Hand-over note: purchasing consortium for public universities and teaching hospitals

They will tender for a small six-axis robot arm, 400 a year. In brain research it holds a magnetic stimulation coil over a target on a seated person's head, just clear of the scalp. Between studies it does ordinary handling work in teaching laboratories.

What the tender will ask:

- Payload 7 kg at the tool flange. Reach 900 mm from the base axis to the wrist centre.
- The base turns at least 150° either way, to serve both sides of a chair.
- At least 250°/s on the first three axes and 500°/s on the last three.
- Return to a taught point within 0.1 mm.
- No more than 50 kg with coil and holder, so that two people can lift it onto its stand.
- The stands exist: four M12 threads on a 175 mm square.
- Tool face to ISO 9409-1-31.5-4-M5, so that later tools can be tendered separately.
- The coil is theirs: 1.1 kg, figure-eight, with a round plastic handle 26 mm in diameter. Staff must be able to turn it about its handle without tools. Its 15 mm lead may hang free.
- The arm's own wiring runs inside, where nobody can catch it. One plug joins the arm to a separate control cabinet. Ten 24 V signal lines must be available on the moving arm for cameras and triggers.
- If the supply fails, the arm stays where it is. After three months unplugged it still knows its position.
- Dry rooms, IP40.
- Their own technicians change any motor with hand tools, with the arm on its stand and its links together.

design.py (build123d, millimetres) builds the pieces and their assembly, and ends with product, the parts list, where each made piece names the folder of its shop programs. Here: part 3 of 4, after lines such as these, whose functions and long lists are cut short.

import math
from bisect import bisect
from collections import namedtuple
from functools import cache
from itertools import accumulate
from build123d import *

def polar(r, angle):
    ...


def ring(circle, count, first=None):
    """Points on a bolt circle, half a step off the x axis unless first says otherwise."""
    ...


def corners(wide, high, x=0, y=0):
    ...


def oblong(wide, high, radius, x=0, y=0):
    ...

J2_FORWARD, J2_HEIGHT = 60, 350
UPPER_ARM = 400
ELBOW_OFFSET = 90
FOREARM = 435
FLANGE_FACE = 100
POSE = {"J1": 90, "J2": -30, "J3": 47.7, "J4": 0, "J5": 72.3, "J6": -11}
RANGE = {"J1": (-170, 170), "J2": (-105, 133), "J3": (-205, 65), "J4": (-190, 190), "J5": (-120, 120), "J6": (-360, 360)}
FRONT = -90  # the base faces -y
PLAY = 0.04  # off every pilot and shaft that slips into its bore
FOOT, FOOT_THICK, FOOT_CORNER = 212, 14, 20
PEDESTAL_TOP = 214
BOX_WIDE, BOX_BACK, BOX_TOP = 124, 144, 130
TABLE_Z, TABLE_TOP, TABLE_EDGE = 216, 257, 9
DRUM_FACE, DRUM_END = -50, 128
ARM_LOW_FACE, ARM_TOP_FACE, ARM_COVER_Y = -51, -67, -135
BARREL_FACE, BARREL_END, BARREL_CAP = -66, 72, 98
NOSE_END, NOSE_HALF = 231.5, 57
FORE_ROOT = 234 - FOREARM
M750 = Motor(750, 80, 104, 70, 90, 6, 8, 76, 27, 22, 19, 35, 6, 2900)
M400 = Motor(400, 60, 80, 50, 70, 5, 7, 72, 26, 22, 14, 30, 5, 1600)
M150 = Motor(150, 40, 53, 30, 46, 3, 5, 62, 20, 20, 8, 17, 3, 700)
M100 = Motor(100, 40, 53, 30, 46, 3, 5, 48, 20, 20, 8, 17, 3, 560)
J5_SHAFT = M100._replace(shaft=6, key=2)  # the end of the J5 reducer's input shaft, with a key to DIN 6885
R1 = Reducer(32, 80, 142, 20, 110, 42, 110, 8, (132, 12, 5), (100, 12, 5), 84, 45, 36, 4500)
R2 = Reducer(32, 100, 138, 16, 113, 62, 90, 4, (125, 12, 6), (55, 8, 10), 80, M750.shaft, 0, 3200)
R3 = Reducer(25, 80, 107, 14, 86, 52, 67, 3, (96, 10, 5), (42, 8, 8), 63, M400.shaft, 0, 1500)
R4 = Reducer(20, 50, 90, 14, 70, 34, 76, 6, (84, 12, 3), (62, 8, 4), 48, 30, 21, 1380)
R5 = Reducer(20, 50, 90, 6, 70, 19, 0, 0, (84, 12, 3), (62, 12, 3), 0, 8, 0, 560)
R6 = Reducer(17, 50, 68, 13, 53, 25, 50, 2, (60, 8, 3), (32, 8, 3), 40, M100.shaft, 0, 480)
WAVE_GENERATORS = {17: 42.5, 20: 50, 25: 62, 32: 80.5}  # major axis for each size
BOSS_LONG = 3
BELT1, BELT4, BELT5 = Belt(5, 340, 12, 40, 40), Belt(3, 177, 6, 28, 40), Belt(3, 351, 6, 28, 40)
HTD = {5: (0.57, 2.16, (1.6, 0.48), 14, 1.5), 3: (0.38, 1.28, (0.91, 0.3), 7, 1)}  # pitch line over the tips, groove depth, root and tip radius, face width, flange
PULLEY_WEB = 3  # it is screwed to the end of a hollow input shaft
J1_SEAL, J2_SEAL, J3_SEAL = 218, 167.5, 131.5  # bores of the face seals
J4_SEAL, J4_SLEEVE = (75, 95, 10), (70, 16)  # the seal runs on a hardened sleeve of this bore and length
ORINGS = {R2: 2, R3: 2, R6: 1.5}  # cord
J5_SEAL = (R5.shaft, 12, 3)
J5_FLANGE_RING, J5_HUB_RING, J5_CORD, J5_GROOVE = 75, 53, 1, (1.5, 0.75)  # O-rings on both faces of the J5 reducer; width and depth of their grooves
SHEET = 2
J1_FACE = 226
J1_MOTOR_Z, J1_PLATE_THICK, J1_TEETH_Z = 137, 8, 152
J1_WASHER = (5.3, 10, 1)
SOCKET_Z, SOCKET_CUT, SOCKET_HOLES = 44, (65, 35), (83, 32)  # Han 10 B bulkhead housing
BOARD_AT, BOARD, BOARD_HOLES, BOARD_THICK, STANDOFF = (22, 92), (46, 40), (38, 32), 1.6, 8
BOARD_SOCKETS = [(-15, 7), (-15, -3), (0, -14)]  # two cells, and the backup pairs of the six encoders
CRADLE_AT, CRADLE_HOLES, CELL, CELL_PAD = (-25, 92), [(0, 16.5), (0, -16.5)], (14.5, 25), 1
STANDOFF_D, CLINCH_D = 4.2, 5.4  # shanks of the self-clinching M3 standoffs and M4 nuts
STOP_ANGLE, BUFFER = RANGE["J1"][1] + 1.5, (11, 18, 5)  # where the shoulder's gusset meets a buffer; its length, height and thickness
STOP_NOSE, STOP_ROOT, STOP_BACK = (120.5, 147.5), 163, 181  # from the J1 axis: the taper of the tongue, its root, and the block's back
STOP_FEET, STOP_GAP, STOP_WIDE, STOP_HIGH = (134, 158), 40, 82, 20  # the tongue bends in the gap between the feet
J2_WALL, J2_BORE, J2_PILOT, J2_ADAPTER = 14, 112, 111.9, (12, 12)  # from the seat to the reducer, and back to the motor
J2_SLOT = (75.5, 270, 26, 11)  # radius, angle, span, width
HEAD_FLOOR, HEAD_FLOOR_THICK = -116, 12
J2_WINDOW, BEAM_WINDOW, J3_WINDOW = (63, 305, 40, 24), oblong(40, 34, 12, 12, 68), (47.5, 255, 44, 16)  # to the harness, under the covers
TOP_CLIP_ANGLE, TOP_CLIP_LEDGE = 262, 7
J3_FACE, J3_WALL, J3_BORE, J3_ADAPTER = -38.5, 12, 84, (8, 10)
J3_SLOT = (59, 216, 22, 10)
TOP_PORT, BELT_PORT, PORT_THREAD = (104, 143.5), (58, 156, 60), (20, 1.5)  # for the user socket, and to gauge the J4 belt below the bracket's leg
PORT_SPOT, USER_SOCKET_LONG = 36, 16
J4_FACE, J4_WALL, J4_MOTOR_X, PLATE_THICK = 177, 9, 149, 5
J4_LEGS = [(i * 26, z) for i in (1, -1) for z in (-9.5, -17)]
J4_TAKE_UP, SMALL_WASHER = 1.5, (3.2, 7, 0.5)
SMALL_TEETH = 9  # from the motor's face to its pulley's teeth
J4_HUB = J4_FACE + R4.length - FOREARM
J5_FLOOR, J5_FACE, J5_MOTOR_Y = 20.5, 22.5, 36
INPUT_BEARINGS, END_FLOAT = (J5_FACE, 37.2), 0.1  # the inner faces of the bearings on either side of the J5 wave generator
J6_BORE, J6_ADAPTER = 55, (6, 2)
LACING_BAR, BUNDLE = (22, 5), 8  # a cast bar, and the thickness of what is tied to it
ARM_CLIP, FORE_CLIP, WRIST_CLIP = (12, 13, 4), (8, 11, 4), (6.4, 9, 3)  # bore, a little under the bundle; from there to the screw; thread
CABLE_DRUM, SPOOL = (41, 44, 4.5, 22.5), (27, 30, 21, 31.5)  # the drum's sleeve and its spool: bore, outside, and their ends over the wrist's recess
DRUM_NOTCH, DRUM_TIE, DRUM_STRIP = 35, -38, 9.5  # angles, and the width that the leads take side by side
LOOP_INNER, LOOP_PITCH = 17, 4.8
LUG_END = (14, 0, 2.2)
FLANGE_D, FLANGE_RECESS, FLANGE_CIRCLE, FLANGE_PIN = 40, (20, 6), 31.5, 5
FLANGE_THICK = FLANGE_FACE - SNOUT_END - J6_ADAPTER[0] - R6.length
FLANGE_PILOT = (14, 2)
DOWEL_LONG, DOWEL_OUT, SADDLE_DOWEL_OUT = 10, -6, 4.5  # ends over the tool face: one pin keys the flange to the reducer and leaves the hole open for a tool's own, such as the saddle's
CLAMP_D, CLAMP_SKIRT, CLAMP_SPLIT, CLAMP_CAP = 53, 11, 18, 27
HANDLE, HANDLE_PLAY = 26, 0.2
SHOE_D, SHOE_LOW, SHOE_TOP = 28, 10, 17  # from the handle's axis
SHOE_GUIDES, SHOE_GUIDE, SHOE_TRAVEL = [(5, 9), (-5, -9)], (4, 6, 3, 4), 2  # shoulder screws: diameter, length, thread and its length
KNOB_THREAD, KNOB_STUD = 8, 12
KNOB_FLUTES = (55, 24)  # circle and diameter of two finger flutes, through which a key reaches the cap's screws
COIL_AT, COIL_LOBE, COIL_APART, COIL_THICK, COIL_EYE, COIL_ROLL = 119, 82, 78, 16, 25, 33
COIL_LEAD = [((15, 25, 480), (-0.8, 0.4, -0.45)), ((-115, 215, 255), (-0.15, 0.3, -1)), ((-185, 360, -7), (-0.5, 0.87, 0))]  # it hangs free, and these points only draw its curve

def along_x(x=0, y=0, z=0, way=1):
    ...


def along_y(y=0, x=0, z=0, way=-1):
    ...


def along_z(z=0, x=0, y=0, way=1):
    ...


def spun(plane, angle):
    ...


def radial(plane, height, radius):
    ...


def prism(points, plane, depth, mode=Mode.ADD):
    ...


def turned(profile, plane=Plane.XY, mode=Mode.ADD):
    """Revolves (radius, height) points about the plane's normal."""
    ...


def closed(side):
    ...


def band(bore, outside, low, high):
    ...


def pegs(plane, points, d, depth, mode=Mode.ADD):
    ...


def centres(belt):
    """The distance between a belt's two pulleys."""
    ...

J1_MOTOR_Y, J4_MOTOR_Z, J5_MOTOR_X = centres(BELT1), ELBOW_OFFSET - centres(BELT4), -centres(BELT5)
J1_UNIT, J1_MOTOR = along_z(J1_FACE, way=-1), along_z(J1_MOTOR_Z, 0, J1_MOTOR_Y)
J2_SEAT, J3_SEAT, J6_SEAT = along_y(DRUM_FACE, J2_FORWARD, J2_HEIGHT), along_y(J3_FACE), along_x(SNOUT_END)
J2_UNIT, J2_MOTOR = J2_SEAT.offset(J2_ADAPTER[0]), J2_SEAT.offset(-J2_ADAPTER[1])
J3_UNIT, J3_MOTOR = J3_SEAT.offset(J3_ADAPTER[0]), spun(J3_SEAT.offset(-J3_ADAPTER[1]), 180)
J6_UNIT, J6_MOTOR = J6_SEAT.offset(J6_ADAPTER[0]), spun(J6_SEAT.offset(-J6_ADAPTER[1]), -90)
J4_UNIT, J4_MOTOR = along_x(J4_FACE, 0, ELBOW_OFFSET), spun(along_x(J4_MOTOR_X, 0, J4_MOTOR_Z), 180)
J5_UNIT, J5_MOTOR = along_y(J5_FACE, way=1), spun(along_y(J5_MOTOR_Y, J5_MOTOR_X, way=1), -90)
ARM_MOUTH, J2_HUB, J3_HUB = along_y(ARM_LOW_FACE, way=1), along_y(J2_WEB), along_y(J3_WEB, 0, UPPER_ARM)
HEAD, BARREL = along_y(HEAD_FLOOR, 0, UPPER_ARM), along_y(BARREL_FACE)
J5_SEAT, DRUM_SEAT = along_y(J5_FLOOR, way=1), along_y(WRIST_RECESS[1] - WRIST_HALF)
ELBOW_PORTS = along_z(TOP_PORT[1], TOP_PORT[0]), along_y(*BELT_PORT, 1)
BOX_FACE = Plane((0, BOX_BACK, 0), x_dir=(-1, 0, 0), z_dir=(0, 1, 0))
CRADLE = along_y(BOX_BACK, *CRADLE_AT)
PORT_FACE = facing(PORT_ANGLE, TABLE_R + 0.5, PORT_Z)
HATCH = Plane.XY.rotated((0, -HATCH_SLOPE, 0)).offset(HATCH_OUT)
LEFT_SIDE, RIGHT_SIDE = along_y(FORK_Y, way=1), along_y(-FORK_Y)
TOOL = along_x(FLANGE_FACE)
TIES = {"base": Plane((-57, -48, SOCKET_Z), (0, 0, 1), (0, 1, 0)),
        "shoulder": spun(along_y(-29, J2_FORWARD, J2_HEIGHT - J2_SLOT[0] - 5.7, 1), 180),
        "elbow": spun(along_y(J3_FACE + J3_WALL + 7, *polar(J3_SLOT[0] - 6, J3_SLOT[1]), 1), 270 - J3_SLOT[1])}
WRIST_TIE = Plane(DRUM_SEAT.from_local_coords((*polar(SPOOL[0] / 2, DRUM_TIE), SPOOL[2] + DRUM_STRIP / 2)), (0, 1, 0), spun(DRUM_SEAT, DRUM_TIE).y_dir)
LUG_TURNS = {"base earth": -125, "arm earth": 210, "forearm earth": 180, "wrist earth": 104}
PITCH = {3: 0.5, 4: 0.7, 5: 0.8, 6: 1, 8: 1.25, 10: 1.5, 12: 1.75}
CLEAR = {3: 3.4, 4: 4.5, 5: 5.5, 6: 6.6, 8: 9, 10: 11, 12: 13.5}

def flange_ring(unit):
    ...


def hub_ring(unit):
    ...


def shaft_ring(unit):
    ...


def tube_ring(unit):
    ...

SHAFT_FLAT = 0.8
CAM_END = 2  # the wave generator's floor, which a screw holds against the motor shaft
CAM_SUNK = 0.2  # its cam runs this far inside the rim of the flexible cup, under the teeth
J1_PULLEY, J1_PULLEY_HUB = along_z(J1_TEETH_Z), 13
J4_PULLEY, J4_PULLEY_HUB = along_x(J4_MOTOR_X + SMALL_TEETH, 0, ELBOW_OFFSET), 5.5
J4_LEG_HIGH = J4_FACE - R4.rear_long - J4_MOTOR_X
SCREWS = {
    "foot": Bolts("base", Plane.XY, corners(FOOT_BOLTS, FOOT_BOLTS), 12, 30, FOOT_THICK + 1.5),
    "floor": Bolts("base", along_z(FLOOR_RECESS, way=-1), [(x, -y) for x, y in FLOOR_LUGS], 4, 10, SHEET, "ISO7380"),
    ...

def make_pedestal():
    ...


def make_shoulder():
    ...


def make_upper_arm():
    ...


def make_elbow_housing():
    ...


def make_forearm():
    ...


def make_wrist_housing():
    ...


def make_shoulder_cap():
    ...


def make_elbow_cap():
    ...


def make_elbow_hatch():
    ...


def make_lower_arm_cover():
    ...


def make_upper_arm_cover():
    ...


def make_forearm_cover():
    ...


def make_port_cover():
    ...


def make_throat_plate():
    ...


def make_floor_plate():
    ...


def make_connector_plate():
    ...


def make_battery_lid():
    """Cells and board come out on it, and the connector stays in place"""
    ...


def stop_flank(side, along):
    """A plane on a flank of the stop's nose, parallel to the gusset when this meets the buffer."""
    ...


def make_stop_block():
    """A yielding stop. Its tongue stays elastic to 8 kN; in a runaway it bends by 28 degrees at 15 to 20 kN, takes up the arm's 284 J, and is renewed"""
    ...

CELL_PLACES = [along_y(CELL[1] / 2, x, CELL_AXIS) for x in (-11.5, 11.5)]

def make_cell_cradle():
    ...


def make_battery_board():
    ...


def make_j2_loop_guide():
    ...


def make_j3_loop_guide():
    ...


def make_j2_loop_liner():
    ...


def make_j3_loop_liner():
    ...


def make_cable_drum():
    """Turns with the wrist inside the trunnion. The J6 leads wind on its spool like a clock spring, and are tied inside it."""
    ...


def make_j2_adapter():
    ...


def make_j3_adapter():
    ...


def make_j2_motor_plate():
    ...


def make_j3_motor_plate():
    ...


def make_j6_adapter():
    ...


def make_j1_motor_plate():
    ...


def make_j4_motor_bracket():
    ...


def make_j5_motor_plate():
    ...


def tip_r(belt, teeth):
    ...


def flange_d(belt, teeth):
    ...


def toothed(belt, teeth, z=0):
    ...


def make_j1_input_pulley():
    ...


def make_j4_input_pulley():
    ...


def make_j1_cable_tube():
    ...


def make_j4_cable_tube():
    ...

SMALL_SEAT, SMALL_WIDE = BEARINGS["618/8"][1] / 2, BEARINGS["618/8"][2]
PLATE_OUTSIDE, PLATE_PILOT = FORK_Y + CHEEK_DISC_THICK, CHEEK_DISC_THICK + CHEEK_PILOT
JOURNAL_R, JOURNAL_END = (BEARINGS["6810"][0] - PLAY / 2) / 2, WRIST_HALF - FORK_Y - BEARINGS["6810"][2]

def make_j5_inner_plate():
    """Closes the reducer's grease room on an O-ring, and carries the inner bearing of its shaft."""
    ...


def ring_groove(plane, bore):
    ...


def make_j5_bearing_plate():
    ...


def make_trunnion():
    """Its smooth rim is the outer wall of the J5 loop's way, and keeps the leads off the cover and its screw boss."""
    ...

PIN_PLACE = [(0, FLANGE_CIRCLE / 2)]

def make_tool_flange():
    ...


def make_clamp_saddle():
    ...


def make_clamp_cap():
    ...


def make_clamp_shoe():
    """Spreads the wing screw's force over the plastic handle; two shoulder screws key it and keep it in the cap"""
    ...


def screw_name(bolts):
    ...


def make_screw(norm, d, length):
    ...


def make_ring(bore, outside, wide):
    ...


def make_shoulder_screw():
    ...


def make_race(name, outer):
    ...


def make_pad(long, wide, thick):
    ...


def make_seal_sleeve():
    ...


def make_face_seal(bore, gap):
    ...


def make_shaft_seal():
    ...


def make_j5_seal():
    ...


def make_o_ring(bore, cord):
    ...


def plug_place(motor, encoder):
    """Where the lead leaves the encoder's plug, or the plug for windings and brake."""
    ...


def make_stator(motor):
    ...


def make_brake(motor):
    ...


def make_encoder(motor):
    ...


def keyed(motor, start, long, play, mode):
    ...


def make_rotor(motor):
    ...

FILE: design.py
@cache
def make_pulley(belt, motor=None):
    """A catalogue pulley with keyway and set screw: one flange on the J1 and J4 motors, two on the J5 motor, none on the J5 reducer."""
    _, _, _, face, flange = HTD[belt.pitch]
    teeth, start = belt.small if motor else belt.large, J1_TEETH_Z - J1_MOTOR_Z if belt is BELT1 else SMALL_TEETH
    shaft = (motor or J5_SHAFT).shaft
    with BuildPart() as part:
        toothed(belt, teeth, start)
        if motor:
            pegs(along_z(3.5), [(0, 0)], 2 * shaft, start - 3.5)
            pegs(along_z(start), [(0, 0)], flange_d(belt, teeth), -flange)
            if belt is BELT5:
                pegs(along_z(start + face), [(0, 0)], flange_d(belt, teeth), flange)
        keyed(motor or J5_SHAFT, 0, 40, 0.02, Mode.SUBTRACT)
        pegs(Plane.XY, [(0, 0)], shaft + 0.02, 40, Mode.SUBTRACT)
        pegs(radial(Plane.XY, start + face / 2, 0), [(0, 0)], belt.pitch, 40, Mode.SUBTRACT)
    return part.part


def make_belt(belt):
    """The belt's back, lying on the pulleys' tips, with the large pulley at the origin; its teeth are left out"""
    apart = centres(belt)
    with BuildPart() as part:
        for back, mode in ((0.35 * belt.pitch, Mode.ADD), (0, Mode.SUBTRACT)):
            large, small = tip_r(belt, belt.large) + back, tip_r(belt, belt.small) + back
            angle = math.degrees(math.acos((large - small) / apart))
            a, b = Vector(polar(large, angle)), Vector(polar(small, angle)) + (apart, 0)
            with BuildSketch():
                with BuildLine():
                    ThreePointArc(a, (-large, 0), (a.X, -a.Y))
                    Line((a.X, -a.Y), (b.X, -b.Y))
                    ThreePointArc((b.X, -b.Y), (apart + small, 0), b)
                    Line(b, a)
                make_face()
            extrude(amount=belt.wide / 2, both=True, mode=mode)
    return part.part


def hub_holes(unit):
    pegs(along_z(unit.length), hub_ring(unit), unit.hub_bolts[2], -hub_depth(unit), Mode.SUBTRACT)


def hub_depth(unit):
    return 1.5 * unit.hub_bolts[2] + 4


def flange_holes(unit):
    pegs(Plane.XY, flange_ring(unit), CLEAR[unit.flange_bolts[2]], unit.flange, Mode.SUBTRACT)


def cam_r(unit):
    return WAVE_GENERATORS[unit.size] / 2


def spline_profile(unit, play=0):
    """The circular spline of a hat-type reducer, with the race of its crossed roller bearing."""
    r, middle = unit.body / 2 + play, unit.flange / 2 + 1
    return [(r, (5 if unit.bore else 2) - play), (r, middle - 1.5), (r + 1.5, middle), (r, middle + 1.5), (r, unit.length)]


@cache
def make_flexspline(unit):
    """Hat type: the flange with the flexspline, the bearing's outer ring and, on a hollow unit, the rear cover"""
    with BuildPart() as part:
        pegs(Plane.XY, [(0, 0)], unit.outside - PLAY, unit.flange)
        turned(closed(spline_profile(unit, 0.04)), mode=Mode.SUBTRACT)
        flange_holes(unit)
        if unit.bore:
            pegs(Plane.XY, [(0, 0)], unit.rear - PLAY, -unit.rear_long)
            pegs(along_z(5), [(0, 0)], unit.shaft + 0.06, -20, Mode.SUBTRACT)
            pegs(along_z(-unit.rear_long), tube_ring(R1) if unit is R1 else J4_LEGS, 3, unit.rear_long + 4, Mode.SUBTRACT)
        else:
            pegs(Plane.XY, [(0, 0)], 2 * cam_r(unit) + 1, unit.length - 5)
            pegs(Plane.XY, [(0, 0)], 2 * cam_r(unit) + 0.06, unit.length, Mode.SUBTRACT)
            ring_groove(along_z(way=-1), J5_FLANGE_RING)
    return part.part


@cache
def make_circular_spline(unit):
    with BuildPart() as part:
        turned(closed(spline_profile(unit, -PLAY / 2)))
        hub_holes(unit)
        if unit.bore:
            pegs(along_z(unit.length), [(0, 0)], unit.boss - PLAY, BOSS_LONG)
            pegs(Plane.XY, [(0, 0)], unit.shaft + 0.06, 60, Mode.SUBTRACT)
        else:
            pegs(Plane.XY, [(0, 0)], 2 * cam_r(unit) + 1.06, 60, Mode.SUBTRACT)
        if unit is R4:
            pegs(along_z(unit.length + BOSS_LONG), tube_ring(R4), 3, -6.5, Mode.SUBTRACT)
        pegs(along_z(unit.length - 5 + 0.03), [(0, 0)], 2 * cam_r(unit) + 0.06, -unit.size / 2.5 - 0.06, Mode.SUBTRACT)
    return part.part


SHAFT_ENDS = {R1: along_z(J1_FACE - J1_TEETH_Z - PULLEY_WEB), R4: along_z(J4_MOTOR_X + SMALL_TEETH + PULLEY_WEB - J4_FACE, way=-1)}
SHAFT_TAPPED = 6
J5_KEY = (J5_MOTOR_Y + SMALL_TEETH + 0.5 - J5_FACE, 6)


@cache
def make_input_shaft(unit):
    """The wave generator of a hat-type reducer on its shaft: hollow with a tapped end, or solid, hardened and ground, with two journals and a stepped, keyed end."""
    with BuildPart() as part:
        turned(band(unit.bore, 2 * cam_r(unit), unit.length - 5 - unit.size / 2.5, unit.length - 5))
        if unit.bore:
            turned(band(unit.bore, unit.shaft - 0.02, *sorted((SHAFT_ENDS[unit].origin.Z, 1 - R1.rear_long if unit is R1 else R4.length + 2))))
            pegs(SHAFT_ENDS[unit], shaft_ring(unit), 3, -SHAFT_TAPPED, Mode.SUBTRACT)
        else:
            step = J5_MOTOR_Y + SMALL_TEETH - J5_FACE
            turned(closed([(unit.shaft / 2, 0), (unit.shaft / 2, step - 0.8), (unit.shaft / 2 - 0.3, step), (J5_SHAFT.shaft / 2, step), (J5_SHAFT.shaft / 2, sum(J5_KEY) + 0.5)]))
            turned(band(0, unit.shaft + 2, SMALL_WIDE, INPUT_BEARINGS[1] - J5_FACE))
            keyed(J5_SHAFT, *J5_KEY, 0, Mode.SUBTRACT)
            prism(corners(4, 20, J5_SHAFT.shaft / 2 - SHAFT_FLAT + 2), along_z(J5_KEY[0] + 1), 20, Mode.SUBTRACT)
    return part.part


def make_parallel_key():
    with BuildPart() as part:
        keyed(J5_SHAFT, *J5_KEY, 0, Mode.ADD)
    return part.part


def output_profile(unit, play=0):
    """The output of a cup-type reducer, with the race of its crossed roller bearing."""
    r, back = unit.boss / 2 + play, unit.length - hub_depth(unit) - 2
    return [(r, back - play), (r, back + 2), (r + 2.5, back + 4.5), (r, back + 7), (r, unit.length)]


@cache
def make_reducer_case(unit):
    """Cup type: the case with the circular spline and the bearing's outer ring"""
    with BuildPart() as part:
        end = unit.length - (2 if unit is R6 else 4)
        turned(closed([((unit.rear - PLAY) / 2, -unit.rear_long), ((unit.rear - PLAY) / 2, 0), (unit.outside / 2, 0), (unit.outside / 2, unit.flange, 0.8), (unit.body / 2, unit.flange), (unit.body / 2, end)]))
        turned(closed(output_profile(unit, 0.04)), mode=Mode.SUBTRACT)
        pegs(along_z(-10), [(0, 0)], 2 * cam_r(unit) + 2.2, unit.length - hub_depth(unit) + 9.2, Mode.SUBTRACT)
        flange_holes(unit)
        if unit is R6:
            pegs(along_z(unit.flange - 5), flange_ring(unit), 6, 5, Mode.SUBTRACT)
    return part.part


@cache
def make_reducer_output(unit):
    with BuildPart() as part:
        turned(closed(output_profile(unit, -PLAY / 2)))
        r, floor = cam_r(unit), unit.length - hub_depth(unit) - 2
        turned(closed([(r + 0.05, floor), (r + 0.05, 0), (r + 1, 0), (r + 1, floor + 1)]))  # the flexible cup
        hub_holes(unit)
        if unit is R6:
            pegs(along_z(unit.length), [(0, 0)], FLANGE_PILOT[0], -3, Mode.SUBTRACT)
            pegs(along_z(unit.length), PIN_PLACE, FLANGE_PIN + 0.02, FLANGE_THICK + DOWEL_OUT - DOWEL_LONG - 1, Mode.SUBTRACT)
    return part.part


def make_wave_generator(unit, motor, rim):
    """The cam on its hub; rim is the way from the motor's face to the rim of the cup."""
    with BuildPart() as part:
        end = motor.reach + CAM_END
        turned(closed([(motor.shaft - 1, motor.reach / 3), (motor.shaft - 1, end)]))
        pegs(along_z(rim + CAM_SUNK), [(0, 0)], 2 * cam_r(unit), unit.size / 2.5)
        pegs(Plane.XY, [(0, 0)], motor.shaft + 0.02, motor.reach, Mode.SUBTRACT)
        keyed(motor, 0, motor.reach, 0.02, Mode.SUBTRACT)
        pegs(Plane.XY, [(0, 0)], CLEAR[min(motor.screw, 5)], end, Mode.SUBTRACT)
    return part.part


def make_socket():
    with BuildPart() as part:
        prism(oblong(93, 43, 4), Plane.XY, SCREWS["socket"].grip)
        prism(oblong(73, 43, 5), Plane.XY, 29)
        prism(oblong(65, 35, 2), along_z(29), -12, Mode.SUBTRACT)
        prism(oblong(SOCKET_CUT[0] - 1, SOCKET_CUT[1] - 1, 2), Plane.XY, -6)
        pegs(along_z(17), [(6 * i - 18, 5.5 * j - 11) for i in range(4) for j in range(5)], 2.5, 8)
        pegs(along_z(17), [(2.8 * i + 11, 2.8 * j - 11.2) for i in range(4) for j in range(9)], 1, 6)
        pegs(Plane.XY, corners(*SOCKET_HOLES), CLEAR[4], 10, Mode.SUBTRACT)
    return part.part


@cache
def make_clinch_nut():
    with BuildPart() as part:
        turned([(2, -0.9), (CLINCH_D / 2, -0.9), (CLINCH_D / 2, 0), (3.95, 0), (3.95, 2), (2, 2)])
    return part.part


@cache
def make_cable_clip(bore, reach, screw):
    with BuildPart() as part:
        prism(corners(reach + 6, 10, (6 - reach) / 2), Plane.XY, 1)
        pegs(along_y(5), [(-reach, bore / 2 + 1.2)], bore + 2, 10)
        pegs(along_y(5), [(-reach, bore / 2 + 1.2)], bore, 10, Mode.SUBTRACT)
        pegs(Plane.XY, [(0, 0)], CLEAR[screw], 1, Mode.SUBTRACT)
    return part.part


@cache
def make_cable_tie(wide, thick, bundle, strap):
    with BuildPart() as part:
        prism(oblong(wide + 2, thick + bundle + 2, 1.5, 0, (bundle - thick) / 2), along_z(-strap / 2), strap)
        prism(corners(strap, strap, (wide + strap + 1) / 2, bundle / 2), along_z(-strap / 2 - 1), strap + 2)
        prism(corners(wide, thick + bundle, 0, (bundle - thick) / 2), along_z(-4), 8, Mode.SUBTRACT)
    return part.part


@cache
def make_earth_lug():
    with BuildPart() as part:
        prism(oblong(12, 8, 3, 2), Plane.XY, 1)
        pegs(along_x(5, 0, LUG_END[2]), [(0, 0)], 3.8, LUG_END[0] - 5)
        pegs(Plane.XY, [(0, 0)], 4.3, 1, Mode.SUBTRACT)
    return part.part


def port_fitting(long):
    r = PORT_THREAD[0] / 2
    with BuildPart() as part:
        turned(closed([(r - 1.5, -long), (r, -7), (r, 0), (16, 0), (16, 4, 1.5)]))
        prism(ring(9.2, 6), along_z(4), -3, Mode.SUBTRACT)
    return part.part


def make_blanking_plug():
    return port_fitting(8)


def make_user_socket():
    """With its cap screwed on; the recessed insert is left out"""
    return port_fitting(USER_SOCKET_LONG)


def make_wing_screw():
    with BuildPart() as part:
        turned(closed([(KNOB_THREAD / 2 - 1, -KNOB_STUD), (KNOB_THREAD / 2, 1 - KNOB_STUD), (KNOB_THREAD / 2, 0), (22, 0), (21, 22, 9)]))
        pegs(Plane.XY, ring(KNOB_FLUTES[0], 2), KNOB_FLUTES[1], 25, Mode.SUBTRACT)
        prism([(-27, 0), (33, 0, 1), (33, 12, 2), (-12, 24, 6), (-27, 16, 6)], along_y(5), 10)
    return part.part


def make_coil():
    with BuildPart() as part:
        r, y = COIL_LOBE / 2, COIL_APART / 2
        notch = math.degrees(math.asin(y / (r + 9)))
        with BuildSketch():
            with BuildLine():
                lobes = [CenterArc((COIL_AT, way * y), r, -way * notch, way * (notch + 175)) for way in (1, -1)]
                TangentArc(lobes[0] @ 0, lobes[1] @ 0, tangent=-(lobes[0] % 0))
                TangentArc(lobes[0] @ 1, lobes[1] @ 1, tangent=lobes[0] % 1)
            make_face()
            with Locations((COIL_AT, y), (COIL_AT, -y)):
                Circle(COIL_EYE / 2, mode=Mode.SUBTRACT)
        extrude(amount=COIL_THICK / 2, both=True)
        fillet(part.edges().filter_by(Plane.XY), 4)
        turned(closed([(HANDLE / 2, -27), (HANDLE / 2, 74, 30), (6, 100)]), along_x())
    return part.part


COIL_TAIL = -79


def make_coil_boot():
    with BuildPart() as part:
        turned(closed([(8.5, COIL_TAIL), (9.5, -72), (15.5, -65, 4), (12, -54, 6), (12, -27)]), along_x())
    return part.part


BASE = Pos(0, 0, SCREWS["foot"].length - SCREWS["foot"].grip)  # the foot bolts go into a steel stand
SHOULDER = BASE * Rot(0, 0, FRONT + POSE["J1"])
ARM = SHOULDER * Pos(J2_FORWARD, 0, J2_HEIGHT) * Rot(0, POSE["J2"], 0)
ELBOW = ARM * Pos(0, 0, UPPER_ARM) * Rot(0, POSE["J3"], 0)
FORE = ELBOW * Pos(FOREARM, 0, ELBOW_OFFSET) * Rot(POSE["J4"], 0, 0)
WRIST = FORE * Rot(0, POSE["J5"], 0)
FLANGE = WRIST * Rot(POSE["J6"], 0, 0)
FRAMES = {"base": BASE, "shoulder": SHOULDER, "upper arm": ARM, "elbow": ELBOW, "forearm": FORE, "wrist": WRIST, "flange": FLANGE,
          "J1 rotor": BASE, "J1 input": BASE, "J2 rotor": SHOULDER, "J3 rotor": ELBOW, "J4 rotor": ELBOW, "J4 input": ELBOW,
          "J5 rotor": FORE, "J5 input": FORE, "J6 rotor": WRIST}
MOTORS = {"J1": ("base", J1_MOTOR, M750), "J2": ("shoulder", J2_MOTOR, M750), "J3": ("elbow", J3_MOTOR, M400),
          "J4": ("elbow", J4_MOTOR, M150), "J5": ("forearm", J5_MOTOR, M100), "J6": ("wrist", J6_MOTOR, M100)}
COIL = Plane((FLANGE_FACE + CLAMP_SPLIT, 0, 0), x_dir=(0, 0, 1), z_dir=(-1, 0, 0)).rotated((0, 0, COIL_ROLL))


def on(frame, plane):
    return frame * plane.location


def motors(motor, make):
    return [on(FRAMES[body], plane) * make(motor) for body, plane, kind in MOTORS.values() if kind is motor]


def under(name, piece, turn=0, height=0, flip=0):
    """A copy of a piece at each screw of a group."""
    bolts = SCREWS[name]
    return [on(FRAMES[bolts.body], bolts.plane) * Pos(x, y, height) * Rot(0, 0, turn) * Rot(flip, 0, 0) * piece for x, y in bolts.points]


def screws(size):
    return [copy for name, bolts in SCREWS.items() if screw_name(bolts) == size
            for copy in under(name, make_screw(bolts.norm, bolts.d, bolts.length), height=bolts.grip)]


def screw_piece(bolts):
    kind = {"ISO4762": "Cap screw", "ISO7380": "Button screw", "ISO10642": "Countersunk screw", "ISO4026": "Set screw"}[bolts.norm]
    return f"{kind} M{bolts.d}x{bolts.length}"


def screw_copies(name):
    before = list(SCREWS.values())[:list(SCREWS).index(name)]
    first = 1 + sum(len(b.points) for b in before if screw_name(b) == screw_name(SCREWS[name]))
    return [f"{screw_piece(SCREWS[name])}-{first + k}" for k in range(len(SCREWS[name].points))]


def point(body, p):
    return [round(v, 3) for v in (FRAMES[body] * Pos(*p)).position]


def way(body, v):
    return [round(c, 6) for c in (FRAMES[body] * Pos(*v)).position - FRAMES[body].position]


def put(copies, body, direction, travel):
    return {"put": copies.split(", "), "from": way(body, direction), "travel": travel}


def fasten(*names):
    return [{"put": screw_copies(name), "from": way(SCREWS[name].body, SCREWS[name].plane.z_dir), "travel": SCREWS[name].length + 10} for name in names]


def group(name, first, *steps):
    return {"group": name, "steps": [{"put": first.split(", ")}, *steps]}


def servo(joint):
    """The copies of a joint's motor: stator, rotor, brake and encoder."""
    motor = MOTORS[joint][2]
    number = [name for name, place in MOTORS.items() if place[2] is motor].index(joint) + 1
    return [f"Motor {motor.watts} W {part}-{number}" for part in ("stator", "rotor", "brake", "encoder")]


def hinge(name, parent, child, plane):
    limits = {"range": [round(end - POSE[name], 1) for end in RANGE[name]]} if name in RANGE else {}
    return {"name": name, "type": "hinge", "on": parent, "moves": child, "at": point(parent, plane.origin), "axis": way(parent, plane.z_dir), **limits}


# ---- The harness. A station is a body, a point, the way on, the way across the bundle, and the bundle's lay.
LEADS = {"J1": 4.5, "J2": 4.5, "J3": 4, "J4": 3.5, "J5": 3.5, "J6": 3.5, "earth": 2.5, "user": 3.5, "backup": 3, **{f"{joint} encoder": 3 for joint in MOTORS}}
# Where each lead lies in the bundle: in two layers, in the J3 loop, in an arm clip, in the forearm's clip, in the wrist clip, and side by side round the cable drum
FLAT = {"J2": (-10.75, 2), "J3": (-6.5, 2), "J4": (-2.75, 2), "J5": (0.75, 2), "J6": (4.25, 2), "earth": (7.25, 2),
        "J2 encoder": (-10, -1.8), "user": (-6.75, -1.8), "J3 encoder": (-3.5, -1.8), "J4 encoder": (-0.5, -1.8), "J5 encoder": (2.5, -1.8), "J6 encoder": (5.5, -1.8)}
NARROW = {**FLAT, "earth": (4, -4.2)}
ROUND = {"J3": (-4.1, 0), "J4": (-2.6, 3.4), "J5": (0.8, 4.3), "J6": (4.3, -0.3), "earth": (4, 2.7),
         "user": (-2.6, -3.5), "J3 encoder": (0, -1.6), "J4 encoder": (0.4, -4.6), "J5 encoder": (1.4, 1.1), "J6 encoder": (3.2, -3.3)}
FIVE = {"J5": (-0.3, -2.4), "J5 encoder": (2.5, -0.9), "J6": (-1.5, 1.9), "J6 encoder": (1.7, 2.1), "earth": (-2.8, -0.8)}
TRIO = {"J6": (0, 1.6), "J6 encoder": (1.4, -1.2), "earth": (-1.4, -1.1)}
STRIP = {"J6": (-0.25, 0), "J6 encoder": (3, 0), "earth": (-3.25, 0)}


def wound(body, centre, r, angle, y, on_to, across, lay=FLAT):
    """A station round J2, J3 or J5, whose ways are named; two names give the way between them."""
    x, z = polar(1, angle)
    ways = {"in": (-x, 0, -z), "ccw": (-z, 0, x), "cw": (z, 0, -x), "left": (0, 1, 0), "right": (0, -1, 0)}
    return body, (centre[0] + r * x, y, centre[1] + r * z), *(sum((Vector(ways[name]) for name in names.split()), Vector()) for names in (on_to, across)), lay

def harness():
    x, y, z = Vector(1, 0, 0), Vector(0, 1, 0), Vector(0, 0, 1)
    drum, hub, head = (J2_FORWARD, J2_HEIGHT), (0, 0), (0, UPPER_ARM)
    back, level = BOX_BACK + SHEET - 6, SOCKET_Z + 2
    low_clip, top_clip, fore_clip, wrist_clip = (SCREWS[f"{name} clip"].plane.from_local_coords((*SCREWS[f"{name} clip"].points[0], 0)) for name in ("low", "top", "forearm", "wrist"))
    low_clip += (ARM_CLIP[1], -ARM_CLIP[0] / 2 - 1.2, 0)
    fore_clip += (0, -FORE_CLIP[0] / 2 - 1.2, FORE_CLIP[1])
    wrist_clip += (0, -WRIST_CLIP[0] / 2 - 1.2, WRIST_CLIP[1])
    # A bow in the front of the pedestal lets the connector plate come out 100 mm.
    to_shoulder = [("base", (8, back, level), -y, z, FLAT), ("base", (28, 121, level), x, z, FLAT), ("base", (48, 101, level), -y, z, FLAT), ("base", (52, 45, level), -y, z, FLAT),
                   ("base", (72, -20, 70), (-0.2, -1, 0.5), z, FLAT), ("base", (20, -80, 88), (-1, -0.2, -0.2), z, FLAT), ("base", (-32, -78, 56), (-1, 0.3, -0.5), z, FLAT),
                   *(("base", (-53, d, level), y, z, FLAT) for d in (-53, -42)), ("base", (-30, -4, 80), (0.5, 0.2, 0.8), -y, FLAT),
                   ("base", (0, -2, 140), z, -y, FLAT), ("shoulder", (0, -2, 240), z, -y, FLAT)]
    # At J2 and J3 the greased bundle doubles back between guide and liner, from a tie on one link to a clip on the other.
    # Its bend rolls round by half of the joint's angle, at 20 to 34 mm radius in J2 and 18 to 22 mm in J3.
    to_arm = [("shoulder", (30, 8, 271), x, -y, FLAT), ("shoulder", (52, -2, 273), x - y, z, ROUND), wound("shoulder", drum, 77, J2_SLOT[1], -27, "right", "ccw"), wound("shoulder", drum, 75.2, J2_SLOT[1], -40, "right", "ccw"),
              *(wound("shoulder", drum, 75, angle, -60, "cw", "right") for angle in (252, 225, 198)), wound("upper arm", hub, 74.8, 146, -87.5, "right", "ccw"),
              *(wound("upper arm", hub, 73, angle, -115, "ccw", "left") for angle in (168, 210, 250)), wound("upper arm", hub, 67, 283, -118, "ccw", "left", ROUND),
              wound("upper arm", hub, 61, 306, -131, "ccw right", "left", ROUND), wound("upper arm", hub, 57, 332, low_clip.Y, "ccw", "left", ROUND),
              *(("upper arm", low_clip + z * d, z, y, ROUND) for d in (-5, 5))]
    to_elbow = [wound("upper arm", hub, 54, 48, low_clip.Y, "ccw", "left", ROUND), ("upper arm", (14, -132, 67), (-0.35, 0.65, 0.65), y, ROUND), ("upper arm", (12, -115, 95), z, y, ROUND),
                ("upper arm", (30, -112, 200), z, y - x, ROUND), ("upper arm", (40, -109, 328), z, -x, ROUND), ("upper arm", (19, -109.5, 354), -x, z, ROUND),
                *(wound("upper arm", head, J3_WINDOW[0], TOP_CLIP_ANGLE + d, top_clip.Y + ARM_CLIP[0] / 2 + 0.2, "cw", "in", ROUND) for d in (6, -6)),
                *(wound("upper arm", head, 45.5, angle, HEAD_FLOOR + 4.2, "cw", "in", NARROW) for angle in (222, 183, 144, 105)), wound("upper arm", head, 51.8, 82, -91.7, "left", "in", NARROW),
                *(wound("elbow", hub, 54, angle, -71.8, "ccw", "in", NARROW) for angle in (152, 190)), wound("elbow", hub, 58, 213, -67.5, "ccw left", "in cw left", ROUND),
                wound("elbow", hub, J3_SLOT[0], 218, -50, "left", "cw"), wound("elbow", hub, 57.5, J3_SLOT[1], -17, "left", "cw"), wound("elbow", hub, 52, 180, 18, "cw cw left", "right", ROUND)]
    to_nose = [wound("elbow", hub, 52, 135, 28, "cw", "right", ROUND), ("elbow", (0, 28, 52), x, -y, ROUND), ("elbow", (38, 36, 68), (0.8, 0, 0.6), -y, ROUND)]
    # J4's twist is spread over the 400 mm between the elbow's tie and the forearm's clip, and none of it reaches the J5 plugs.
    to_forearm = [("elbow", (96, 30, 92), (1, -0.4, 0), -y, ROUND), ("elbow", (145, 0, ELBOW_OFFSET), x, -y, FIVE), ("forearm", (J4_HUB + 6, 0, 0), x, -y, FIVE),
                  *(("forearm", fore_clip + x * d, x, -y, FIVE) for d in (-5, 5))]
    to_cheek = [("forearm", (-152, -23, 20), (0.65, -0.55, 0.5), -y, TRIO), ("forearm", (-120, -45, 30), x, -y, TRIO)]
    # Two greased turns round the spool, bonded side by side, open and close with J5. They are 308 long: at +120 degrees
    # they would lie tight on the spool with 286, and at -120 degrees they would fill the trunnion's rim with 324.
    to_wrist = [*(("forearm", wrist_clip + x * d, x, -y, TRIO) for d in (-6, 5)), ("forearm", (-37, -49.5, 29), x, -y, STRIP),
                *(wound(body, hub, LOOP_INNER + LOOP_PITCH * (left - 90 * k) / 360, 90 - 90 * k, -49.5, "cw", "right", STRIP)
                  for body, left in (("forearm", 720 + POSE["J5"]), ("wrist", 360)) for k in range(5)),
                ("wrist", (12, -49.3, 7), (0.3, 0.05, -1), -y, STRIP), wound("wrist", hub, 11.6, DRUM_TIE, WRIST_TIE.origin.Y, "cw", "right", STRIP)]
    trunk = dict(zip(("J2", "J3", "J4", "J5", "J6"), accumulate((to_shoulder, to_arm + to_elbow, to_nose, to_forearm, to_cheek + to_wrist))))
    cables = []

    def lead(d, finish, stations):
        cables.append({"d": d, "finish": finish, "through": [[body, point(body, p), way(body, Vector(v).normalized())] for body, p, v in stations]})

    def in_lane(stations, name):
        return [(body, Vector(p) + Vector(v).cross(side).normalized() * lay[name][0] + side * lay[name][1], v)
                for body, p, v, u, lay in stations for side in [Vector(u).cross(Vector(v)).normalized()]]

    def past_motor(height):
        return [("base", (u, v, height), on_to) for u, v, on_to in ((-10, back, -y), (-29, 121, -x), (-48, 102, -y), (-48, 30, -y), (-22, -48, x))]

    def lug(name, leaving):
        bolts = SCREWS[name]
        plane = spun(Plane(bolts.plane.location * Pos(*bolts.points[0])), LUG_TURNS[name])
        return bolts.body, plane.from_local_coords(LUG_END), plane.x_dir * leaving

    for joint, (body, plane, motor) in MOTORS.items():
        for encoder, name in enumerate((joint, f"{joint} encoder")):
            plug = plane.from_local_coords(plug_place(motor, encoder))
            branch = {"J1": past_motor(SOCKET_Z + 8 - 16 * encoder), "J2": [(body, (22, 0.7 * plug.Y + 8, 272), (0.6, 1, 0.1))], "J3": [(body, (-36, plug.Y - 2, 36), (0.6, 0.3, 0.75))],
                      "J4": [(body, (plug.X, 16, plug.Z + 17), -y)],
                      "J6": [(body, (-8, -46, -8), (-0.7, 0.5, 0.9))] if encoder else [(body, (-8, -42, -1), z), (body, (5, -35, 6), (0.9, 0.4, -0.8))]}
            lead(LEADS[name], "green plastic" if encoder else "orange plastic", [*in_lane(trunk.get(joint, []), name), *branch.get(joint, []), (body, plug, plane.y_dir)])
    for stations in ([*past_motor(SOCKET_Z), ("base", (-5, -36, 90), z), ("base", (-56, -22, 150), (-0.5, 0, 1)), lug("base earth", -1)],
                     [*in_lane(to_shoulder + to_arm, "earth"), lug("arm earth", -1)],
                     [lug("arm earth", 1), *in_lane(to_elbow + to_nose + to_forearm + to_cheek, "earth"), ("forearm", (-98, -45, 8), -z), lug("forearm earth", -1)],
                     [lug("forearm earth", 1), ("forearm", (-92, -44, 10), z), *in_lane(to_wrist, "earth"), ("wrist", (-10, -39, 1), (0, -0.2, 0.9)), ("wrist", (-1, -23, 7), (0.1, 0.5, -1)), lug("wrist earth", -1)]):
        lead(LEADS["earth"], "#b5c800 plastic", stations)
    lead(LEADS["user"], "grey plastic", [*in_lane(trunk["J4"], "user"), ("elbow", ELBOW_PORTS[0].offset(-USER_SOCKET_LONG).origin, z)])
    board = SCREWS["board"].plane.offset(BOARD_THICK)
    sockets = [board.from_local_coords((BOARD_AT[0] + u, BOARD_AT[1] + v, 0)) for u, v in BOARD_SOCKETS]
    for place, socket in zip(CELL_PLACES, sockets):
        end = CRADLE.from_local_coords(place.origin)
        lead(1.6, "red plastic", [("base", end, z), ("base", end + (2, -8, 8), -y), ("base", socket + (-12, -15, 2), x), ("base", socket, y)])
    # The six backup pairs leave the green leads behind the connector; their slack lets the battery lid come out 100 mm.
    lead(LEADS["backup"], "red plastic", [("base", sockets[2], -y), ("base", (14, 117, 100), z - x), ("base", (-14, 116, 110), -x), ("base", (-40, 116, 88), -z),
                                         ("base", (-12, 117, 64), x), ("base", (14, back, SOCKET_Z + 14), y)])
    lead(15, "#1478e0 plastic", [("flange", COIL.from_local_coords((COIL_TAIL, 0, 0)), -COIL.x_dir), *(("base", p, v) for p, v in COIL_LEAD)])
    return cables


if __name__ == "__main__":
    forearm_cover = make_forearm_cover()
    assembly = Compound(children=[
        BASE * make_pedestal(),  # Pedestal-1
        on(BASE, SCREWS["floor"].plane) * make_floor_plate(),  # Floor plate-1
        on(BASE, BOX_FACE) * make_connector_plate(),  # Connector plate-1
        on(BASE, BOX_FACE) * make_battery_lid(),  # Battery lid-1
        on(BASE, BOX_FACE) * Pos(0, SOCKET_Z, SHEET) * make_socket(),  # Robot connector-1
        *[copy for name in ("board", "cradle") for copy in under(name, make_ring(3, STANDOFF_D, STANDOFF), height=-STANDOFF)],  # Standoff
        *[on(BASE, along_y(BOX_BACK, x, z)) * make_clinch_nut() for x, z in SCREWS["socket"].points],  # Clinch nut
        on(BASE, SCREWS["board"].plane) * Pos(*BOARD_AT) * make_battery_board(),  # Battery board-1
        on(BASE, CRADLE) * make_cell_cradle(),  # Cell cradle-1
        *[on(BASE, CRADLE) * place.location * make_ring(0, *CELL) for place in CELL_PLACES],  # Backup cell
        *[on(BASE, CRADLE) * Pos(place.origin.X) * make_pad(12, CELL[1], CELL_PAD) for place in CELL_PLACES],  # Cell pad
        *under("foot", make_ring(13, 24, 2.5), height=FOOT_THICK - 1),  # Washer M12
        on(BASE, SCREWS["stop"].plane) * make_stop_block(),  # Stop block-1
        *[on(BASE * Pos(0, 0, PEDESTAL_TOP + STOP_HIGH - BUFFER[1] / 2), stop_flank(side, STOP_NOSE[0] + 1 + BUFFER[0] / 2)) * make_pad(*BUFFER) for side in (1, -1)],  # Stop buffer
        on(BASE, along_z(PEDESTAL_TOP)) * make_face_seal(J1_SEAL, TABLE_Z - PEDESTAL_TOP),  # J1 seal-1
        on(BASE, J1_UNIT) * make_circular_spline(R1),  # J1 circular spline-1
        on(SHOULDER, J1_UNIT) * make_flexspline(R1),  # J1 flexspline-1
        on(BASE, J1_UNIT) * make_input_shaft(R1),  # J1 wave generator-1
        on(BASE, J1_PULLEY) * make_j1_input_pulley(),  # J1 input pulley-1
        on(BASE, J1_MOTOR) * make_pulley(BELT1, M750),  # J1 motor pulley-1
        on(BASE, spun(J1_PULLEY.offset(HTD[5][3] / 2), 90)) * make_belt(BELT1),  # J1 belt-1
        on(BASE, J1_MOTOR) * make_j1_motor_plate(),  # J1 motor plate-1
        *under("J1 plate", make_ring(*J1_WASHER), height=J1_PLATE_THICK),  # Washer M5
        on(SHOULDER, SCREWS["J1 tube"].plane) * make_j1_cable_tube(),  # J1 cable tube-1
        SHOULDER * make_shoulder(),  # Shoulder-1
        SHOULDER * make_shoulder_cap(),  # Shoulder cap-1
        on(SHOULDER, PORT_FACE) * make_port_cover(),  # Port cover-1
        on(SHOULDER, J2_SEAT) * make_j2_adapter(),  # J2 adapter-1
        on(SHOULDER, J2_SEAT) * make_j2_motor_plate(),  # J2 motor plate-1
        on(ARM, ARM_MOUTH) * make_face_seal(J2_SEAL, DRUM_FACE - ARM_LOW_FACE),  # J2 seal-1
        on(SHOULDER, J2_UNIT.offset(-0.4 * ORINGS[R2])) * make_o_ring(R2.rear, ORINGS[R2]),  # J2 O-ring-1
        on(SHOULDER, J2_UNIT) * make_reducer_case(R2),  # J2 circular spline-1
        on(SHOULDER, J2_MOTOR) * make_wave_generator(R2, M750, sum(J2_ADAPTER)),  # J2 wave generator-1
        on(SHOULDER, J2_SEAT) * make_j2_loop_guide(),  # J2 loop guide-1
        on(ARM, J2_HUB.offset(-R2.length)) * make_reducer_output(R2),  # J2 flexspline-1
        ARM * make_upper_arm(),  # Upper arm-1
        ARM * make_lower_arm_cover(),  # Lower arm cover-1
        ARM * make_upper_arm_cover(),  # Upper arm cover-1
        on(ARM, SCREWS["J2 liner"].plane) * make_j2_loop_liner(),  # J2 loop liner-1
        on(ARM, SCREWS["J3 liner"].plane) * make_j3_loop_liner(),  # J3 loop liner-1
        *under("low clip", make_cable_clip(*ARM_CLIP), 180),  # Cable clip
        *under("top clip", make_cable_clip(*ARM_CLIP), TOP_CLIP_ANGLE, 1, 180),  # Cable clip
        *under("forearm clip", make_cable_clip(*FORE_CLIP), -90),  # Forearm cable clip
        *under("wrist clip", make_cable_clip(*WRIST_CLIP), -90),  # Small cable clip
        *[on(FRAMES[body], plane) * make_cable_tie(*LACING_BAR, BUNDLE, 4.8) for body, plane in TIES.items()],  # Cable tie
        on(WRIST, WRIST_TIE) * make_cable_tie(DRUM_STRIP, (SPOOL[1] - SPOOL[0]) / 2, LEADS["J6"], 2.5),  # Small cable tie-1
        *[copy for name, turn in LUG_TURNS.items() for copy in under(name, make_earth_lug(), turn)],  # Earth lug
        on(ARM, J3_HUB.offset(-R3.length)) * make_reducer_output(R3),  # J3 flexspline-1
        ELBOW * make_elbow_housing(),  # Elbow housing-1
        ELBOW * make_elbow_cap(),  # Elbow cap-1
        on(ELBOW, HATCH) * make_elbow_hatch(),  # Elbow hatch-1
        on(ELBOW, ELBOW_PORTS[0]) * make_user_socket(),  # User socket-1
        on(ELBOW, ELBOW_PORTS[1]) * make_blanking_plug(),  # Blanking plug-1
        on(ELBOW, BARREL) * make_j3_loop_guide(),  # J3 loop guide-1
        on(ELBOW, J3_SEAT) * make_j3_adapter(),  # J3 adapter-1
        on(ELBOW, J3_SEAT) * make_j3_motor_plate(),  # J3 motor plate-1
        on(ELBOW, BARREL) * make_face_seal(J3_SEAL, BARREL_FACE - ARM_TOP_FACE),  # J3 seal-1
        on(ELBOW, J3_UNIT.offset(-0.4 * ORINGS[R3])) * make_o_ring(R3.rear, ORINGS[R3]),  # J3 O-ring-1
        on(ELBOW, J3_UNIT) * make_reducer_case(R3),  # J3 circular spline-1
        on(ELBOW, J3_MOTOR) * make_wave_generator(R3, M400, sum(J3_ADAPTER)),  # J3 wave generator-1
        on(ELBOW, J4_UNIT) * make_flexspline(R4),  # J4 flexspline-1
        on(ELBOW, J4_UNIT) * make_input_shaft(R4),  # J4 wave generator-1
        on(FORE, along_x(J4_HUB - R4.length)) * make_circular_spline(R4),  # J4 circular spline-1
        on(ELBOW, J4_PULLEY) * make_j4_input_pulley(),  # J4 input pulley-1
        on(ELBOW, J4_MOTOR) * make_pulley(BELT4, M150),  # J4 motor pulley-1
        on(ELBOW, spun(J4_PULLEY.offset(HTD[3][3] / 2), -90)) * make_belt(BELT4),  # J4 belt-1
        on(ELBOW, along_x(J4_MOTOR_X, 0, J4_MOTOR_Z)) * make_j4_motor_bracket(),  # J4 motor bracket-1
        *under("J4 bracket", make_ring(*SMALL_WASHER), height=J4_LEG_HIGH),  # Washer M3
        *under("J5 plate", make_ring(*SMALL_WASHER), height=PLATE_THICK),  # Washer M3
        on(ELBOW, along_x(NOSE_END - J4_SEAL[2] - 1, 0, ELBOW_OFFSET)) * make_shaft_seal(),  # J4 seal-1
        on(FORE, SCREWS["J4 tube"].plane) * make_j4_cable_tube(),  # J4 cable tube-1
        FORE * make_forearm(),  # Forearm-1
        on(FORE, along_x(FORE_ROOT - J4_SLEEVE[1])) * make_seal_sleeve(),  # J4 seal sleeve-1
        FORE * forearm_cover,  # Forearm cover-1
        FORE * Rot(180, 0, 0) * forearm_cover,  # Forearm cover-2
        on(FORE, SCREWS["throat"].plane) * make_throat_plate(),  # Throat plate-1
        on(FORE, SCREWS["J5 plate"].plane) * make_j5_motor_plate(),  # J5 motor plate-1
        on(FORE, J5_MOTOR) * make_pulley(BELT5, M100),  # Motor pulley-1
        on(FORE, along_y(J5_MOTOR_Y, way=1)) * make_pulley(BELT5),  # J5 input pulley-1
        on(FORE, J5_UNIT) * make_parallel_key(),  # Parallel key-1
        on(FORE, spun(along_y(J5_MOTOR_Y + SMALL_TEETH + HTD[3][3] / 2, way=1), 180)) * make_belt(BELT5),  # J5 belt-1
        on(FORE, along_y(PLATE_OUTSIDE)) * make_j5_bearing_plate(),  # J5 bearing plate-1
        on(WRIST, J5_SEAT) * make_j5_inner_plate(),  # J5 inner plate-1
        on(FORE, along_y(PLATE_OUTSIDE - J5_SEAL[2], way=1)) * make_j5_seal(),  # J5 seal-1
        on(FORE, J5_UNIT.offset(R5.length + J5_GROOVE[1] / 2)) * make_o_ring(J5_HUB_RING, J5_CORD),  # J5 hub O-ring-1
        on(WRIST, J5_UNIT.offset(J5_GROOVE[1] / 2)) * make_o_ring(J5_FLANGE_RING, J5_CORD),  # J5 flange O-ring-1
        *[on(FORE, along_y(y, way=1)) * make_race("618/8", True) for y in INPUT_BEARINGS[::-1]],  # Input bearing outer ring
        *[on(FORE, along_y(y, way=1)) * make_race("618/8", False) for y in INPUT_BEARINGS[::-1]],  # Input bearing inner ring
        on(FORE, RIGHT_SIDE) * make_trunnion(),  # Trunnion-1
        on(FORE, RIGHT_SIDE.offset(JOURNAL_END)) * make_race("6810", False),  # Wrist bearing inner ring-1
        on(WRIST, RIGHT_SIDE.offset(JOURNAL_END)) * make_race("6810", True),  # Wrist bearing outer ring-1
        on(FORE, J5_UNIT) * make_circular_spline(R5),  # J5 circular spline-1
        on(FORE, J5_UNIT) * make_input_shaft(R5),  # J5 wave generator-1
        on(WRIST, J5_UNIT) * make_flexspline(R5),  # J5 flexspline-1
        WRIST * make_wrist_housing(),  # Wrist housing-1
        on(WRIST, DRUM_SEAT) * make_cable_drum(),  # Cable drum-1
        on(WRIST, J6_SEAT) * make_j6_adapter(),  # J6 adapter-1
        on(WRIST, J6_UNIT.offset(-0.4 * ORINGS[R6])) * make_o_ring(R6.rear, ORINGS[R6]),  # J6 O-ring-1
        on(WRIST, J6_UNIT) * make_reducer_case(R6),  # J6 circular spline-1
        on(WRIST, J6_MOTOR) * make_wave_generator(R6, M100, sum(J6_ADAPTER)),  # J6 wave generator-1
        on(FLANGE, J6_UNIT) * make_reducer_output(R6),  # J6 flexspline-1
        on(FLANGE, TOOL) * make_tool_flange(),  # Tool flange-1
        on(FLANGE, TOOL) * Pos(*PIN_PLACE[0], DOWEL_OUT - DOWEL_LONG) * make_ring(0, FLANGE_PIN, DOWEL_LONG),  # Dowel pin-1
        on(FLANGE, TOOL) * Pos(*PIN_PLACE[0], SADDLE_DOWEL_OUT - DOWEL_LONG) * make_ring(0, FLANGE_PIN, DOWEL_LONG),  # Dowel pin-2
        on(FLANGE, TOOL) * make_clamp_saddle(),  # Clamp saddle-1
        on(FLANGE, TOOL.offset(CLAMP_SPLIT)) * make_clamp_cap(),  # Clamp cap-1
        on(FLANGE, TOOL.offset(CLAMP_SPLIT)) * make_clamp_shoe(),  # Clamp shoe-1
        *[on(FLANGE, TOOL.offset(CLAMP_SPLIT + SHOE_TOP)) * Pos(*place) * make_shoulder_screw() for place in SHOE_GUIDES],  # Shoulder screw
        on(FLANGE, spun(TOOL.offset(CLAMP_SPLIT + SHOE_TOP + KNOB_STUD), 105)) * make_wing_screw(),  # Wing screw-1
        on(FLANGE, COIL) * make_coil(),  # Coil-1
        on(FLANGE, COIL) * make_coil_boot(),  # Coil boot-1
        *motors(M750, make_stator),  # Motor 750 W stator
        *motors(M750, make_rotor),  # Motor 750 W rotor
        *motors(M750, make_brake),  # Motor 750 W brake
        *motors(M750, make_encoder),  # Motor 750 W encoder
        *motors(M400, make_stator),  # Motor 400 W stator
        *motors(M400, make_rotor),  # Motor 400 W rotor
        *motors(M400, make_brake),  # Motor 400 W brake
        *motors(M400, make_encoder),  # Motor 400 W encoder
        *motors(M150, make_stator),  # Motor 150 W stator
        *motors(M150, make_rotor),  # Motor 150 W rotor
        *motors(M150, make_brake),  # Motor 150 W brake
        *motors(M150, make_encoder),  # Motor 150 W encoder
        *motors(M100, make_stator),  # Motor 100 W stator
        *motors(M100, make_rotor),  # Motor 100 W rotor
        *motors(M100, make_brake),  # Motor 100 W brake
        *motors(M100, make_encoder),  # Motor 100 W encoder
        *screws("ISO10642 M3x10"),  # Countersunk screw M3x10
        *screws("ISO4026 M3x4"),  # Set screw M3x4
        *screws("ISO4026 M5x8"),  # Set screw M5x8
        *screws("ISO4762 M3x8"),  # Cap screw M3x8
        *screws("ISO4762 M3x10"),  # Cap screw M3x10
        *screws("ISO4762 M3x12"),  # Cap screw M3x12
        *screws("ISO4762 M3x14"),  # Cap screw M3x14
        *screws("ISO4762 M3x16"),  # Cap screw M3x16
        *screws("ISO4762 M3x20"),  # Cap screw M3x20
        *screws("ISO4762 M3x30"),  # Cap screw M3x30
        *screws("ISO4762 M4x10"),  # Cap screw M4x10
        *screws("ISO4762 M4x16"),  # Cap screw M4x16
        *screws("ISO4762 M4x20"),  # Cap screw M4x20
        *screws("ISO4762 M4x25"),  # Cap screw M4x25

        *screws("ISO4762 M4x45"),  # Cap screw M4x45
        *screws("ISO4762 M5x14"),  # Cap screw M5x14
        *screws("ISO4762 M5x16"),  # Cap screw M5x16
        *screws("ISO4762 M5x20"),  # Cap screw M5x20
        *screws("ISO4762 M5x30"),  # Cap screw M5x30
        *screws("ISO4762 M6x16"),  # Cap screw M6x16
        *screws("ISO4762 M6x40"),  # Cap screw M6x40
        *screws("ISO4762 M8x20"),  # Cap screw M8x20
        *screws("ISO4762 M10x25"),  # Cap screw M10x25
        *screws("ISO4762 M10x35"),  # Cap screw M10x35
        *screws("ISO4762 M12x30"),  # Cap screw M12x30
        *screws("ISO7380 M3x6"),  # Button screw M3x6
        *screws("ISO7380 M3x8"),  # Button screw M3x8
        *screws("ISO7380 M4x6"),  # Button screw M4x6
        *screws("ISO7380 M4x10"),  # Button screw M4x10
        *screws("ISO7380 M5x10"),  # Button screw M5x10
    ])

    WHITE = "#e9eeea paint"
    CAST, COVER, ALLOY = ("aluminium A356", WHITE), ("ABS", WHITE), ("aluminium 6061-T6", "aluminium")  # the foundry hardens the castings to T6; the rims under the round caps of shoulder and elbow are laser marked with the warning to brace the arm first
    STEEL, ACETAL, DARK = ("steel DC01", "zinc steel"), ("acetal (POM)", "black plastic"), ("aluminium 6061-T6", "#141c30 anodised aluminium")
    PRINTED, NYLON = ("PA12", "black plastic"), ("PA6", "black plastic")
    made = {"Pedestal": CAST, "Shoulder": CAST, "Upper arm": CAST, "Elbow housing": CAST, "Forearm": CAST, "Wrist housing": CAST,
            "Shoulder cap": COVER, "Lower arm cover": COVER, "Upper arm cover": COVER, "Elbow cap": COVER, "Elbow hatch": COVER, "Forearm cover": COVER,
            "Port cover": ("aluminium 5052-H32", "#c5d0d0 paint"), "Throat plate": ("aluminium 5052-H32", WHITE), "Floor plate": STEEL, "Connector plate": STEEL, "Battery lid": STEEL,
            "Cell cradle": PRINTED, "J2 loop guide": NYLON, "J2 loop liner": NYLON, "J3 loop guide": NYLON, "J3 loop liner": NYLON, "Cable drum": PRINTED,
            "Battery board": ("FR4", "green plastic"), "Stop block": ("structural steel S355", "zinc steel"),
            "J1 motor plate": ALLOY, "J1 input pulley": ALLOY, "J1 cable tube": ACETAL, "J2 adapter": ALLOY, "J2 motor plate": ALLOY, "J3 adapter": ALLOY, "J3 motor plate": ALLOY,
            "J4 motor bracket": ALLOY, "J4 input pulley": ALLOY, "J4 cable tube": ACETAL, "J5 motor plate": ALLOY, "J5 bearing plate": ALLOY, "J5 inner plate": ("steel C45", "blackened steel"),
            "Trunnion": ALLOY, "J6 adapter": ("aluminium 6061-T6", DARK[1]), "Tool flange": ("stainless steel 303", "stainless steel"), "Clamp saddle": DARK, "Clamp cap": DARK, "Clamp shoe": ALLOY}
    pieces = {name: {"folder": name.lower().replace(" ", "_"), "material": material, "finish": finish} for name, (material, finish) in made.items()}

    def threads(plane, points, d, depth, male=False, pitch=None):
        return [{"male": male, "d": d, "pitch": pitch or PITCH[d], "from": plane.from_local_coords((x, y, 0)), "to": plane.from_local_coords((x, y, -depth))} for x, y in points]

    def buy(name, what, material, finish, grams, tapped_holes=()):
        pieces[name] = {"bought": what, "material": material, "finish": finish, "grams": round(grams, 1), **({"threads": tapped_holes} if tapped_holes else {})}

    pieces.update({screw_piece(bolts): {"bought": screw_name(bolts), "finish": "blackened steel"} for bolts in SCREWS.values()})
    pieces[screw_piece(SCREWS["right cover"])]["finish"] = "zinc steel"  # the screws of the forearm's covers are bright, and of class 8.8
    pieces.update({"Washer M12": {"bought": "ISO7089 M12"}, "Washer M5": {"bought": "ISO7089 M5"}, "Washer M3": {"bought": "ISO7089 M3"}, "Standoff": {"bought": f"STANDOFF M3x{STANDOFF}"}, "Clinch nut": {"bought": "CLINCH M4"},
                   "Dowel pin": {"bought": f"ISO2338 {FLANGE_PIN}x{DOWEL_LONG}"}})
    pieces.update({f"J5 {face} O-ring": {"bought": f"ORING {bore}x{J5_CORD}"} for face, bore in (("hub", J5_HUB_RING), ("flange", J5_FLANGE_RING))})
    for race, grams in (("inner", 1), ("outer", 2)):
        buy(f"Input bearing {race} ring", "ball bearing 618/8, open, 8 x 16 x 4", "bearing steel 100Cr6", "steel", grams)
    for race, grams in (("inner", 19), ("outer", 33)):
        buy(f"Wrist bearing {race} ring", "ball bearing 61810-2RS, 50 x 65 x 7", "bearing steel 100Cr6", "steel", grams)
    for motor in (M750, M400, M150, M100):
        what = f"AC servo motor {motor.watts} W 200 V, {motor.frame} mm frame, keyed shaft {motor.shaft} x {motor.reach} with oil seal, {motor.watts / 314:.2f} N m, 7000 rpm at most, with 24 V spring brake and 17-bit multi-turn encoder"
        buy(f"Motor {motor.watts} W stator", what, "steel", "black paint", 0.56 * motor.grams)
        buy(f"Motor {motor.watts} W rotor", what, "steel", "steel", 0.17 * motor.grams, threads(along_z(motor.reach), [(0, 0)], min(motor.screw, 5), motor.reach / 2 + 1))
        buy(f"Motor {motor.watts} W brake", what, "steel", "dark grey paint", 0.23 * motor.grams)
        buy(f"Motor {motor.watts} W encoder", what, "PBT-GF30", "#b02a20 plastic", 0.04 * motor.grams)
    for joint, unit, kind in (("J1", R1, "hollow shaft"), ("J2", R2, "high-torque cup"), ("J3", R3, "high-torque cup"), ("J4", R4, "hollow shaft"), ("J5", R5, "flat hat"), ("J6", R6, "short cup")):
        what = f"strain wave reducer size {unit.size}, {unit.ratio}:1, {kind} unit with crossed roller output bearing and seals"
        hub = threads(along_z(unit.length), hub_ring(unit), unit.hub_bolts[2], hub_depth(unit))
        rear = threads(along_z(-unit.rear_long), tube_ring(R1) if unit is R1 else J4_LEGS, 3, -unit.rear_long - 4) if unit.bore else []
        tube = threads(along_z(unit.length + BOSS_LONG), tube_ring(R4), 3, 6.5) if unit is R4 else []
        buy(f"{joint} circular spline", what, "steel", "#141c30 paint" if unit is R6 else "steel", (0.72 if "cup" in kind else 0.52) * unit.grams, [] if "cup" in kind else hub + tube)
        buy(f"{joint} flexspline", what, "steel", "steel", (0.2 if "cup" in kind else 0.35) * unit.grams, hub if "cup" in kind else rear)
        buy(f"{joint} wave generator", what, "steel", "steel", (0.08 if "cup" in kind else 0.13) * unit.grams,
            threads(SHAFT_ENDS[unit], shaft_ring(unit), 3, SHAFT_TAPPED) if unit.bore else [])
        if unit in ORINGS:
            pieces[f"{joint} O-ring"] = {"bought": f"ORING {unit.rear}x{ORINGS[unit]}"}
    for joint, belt in (("J1", BELT1), ("J4", BELT4), ("J5", BELT5)):
        buy(f"{joint} belt", f"timing belt HTD {belt.length}-{belt.pitch}M-{belt.wide}", "rubber CR", "black rubber", belt.length * belt.wide * belt.pitch / 1200)
    for name, belt, teeth, bore, start, grams in (("J1 motor pulley", BELT1, BELT1.small, M750.shaft, J1_TEETH_Z - J1_MOTOR_Z, 140),
                                                  ("J4 motor pulley", BELT4, BELT4.small, M150.shaft, SMALL_TEETH, 17), ("Motor pulley", BELT5, BELT5.small, M100.shaft, SMALL_TEETH, 18),
                                                  ("J5 input pulley", BELT5, BELT5.large, J5_SHAFT.shaft, SMALL_TEETH, 19)):
        buy(name, f"timing pulley HTD {belt.pitch}M, {teeth} teeth, bore {bore}", "aluminium 6061-T6", "aluminium", grams,
            threads(radial(Plane.XY, start + HTD[belt.pitch][3] / 2, bore / 2), [(0, 0)], belt.pitch, bore / 2 - tip_r(belt, teeth)))
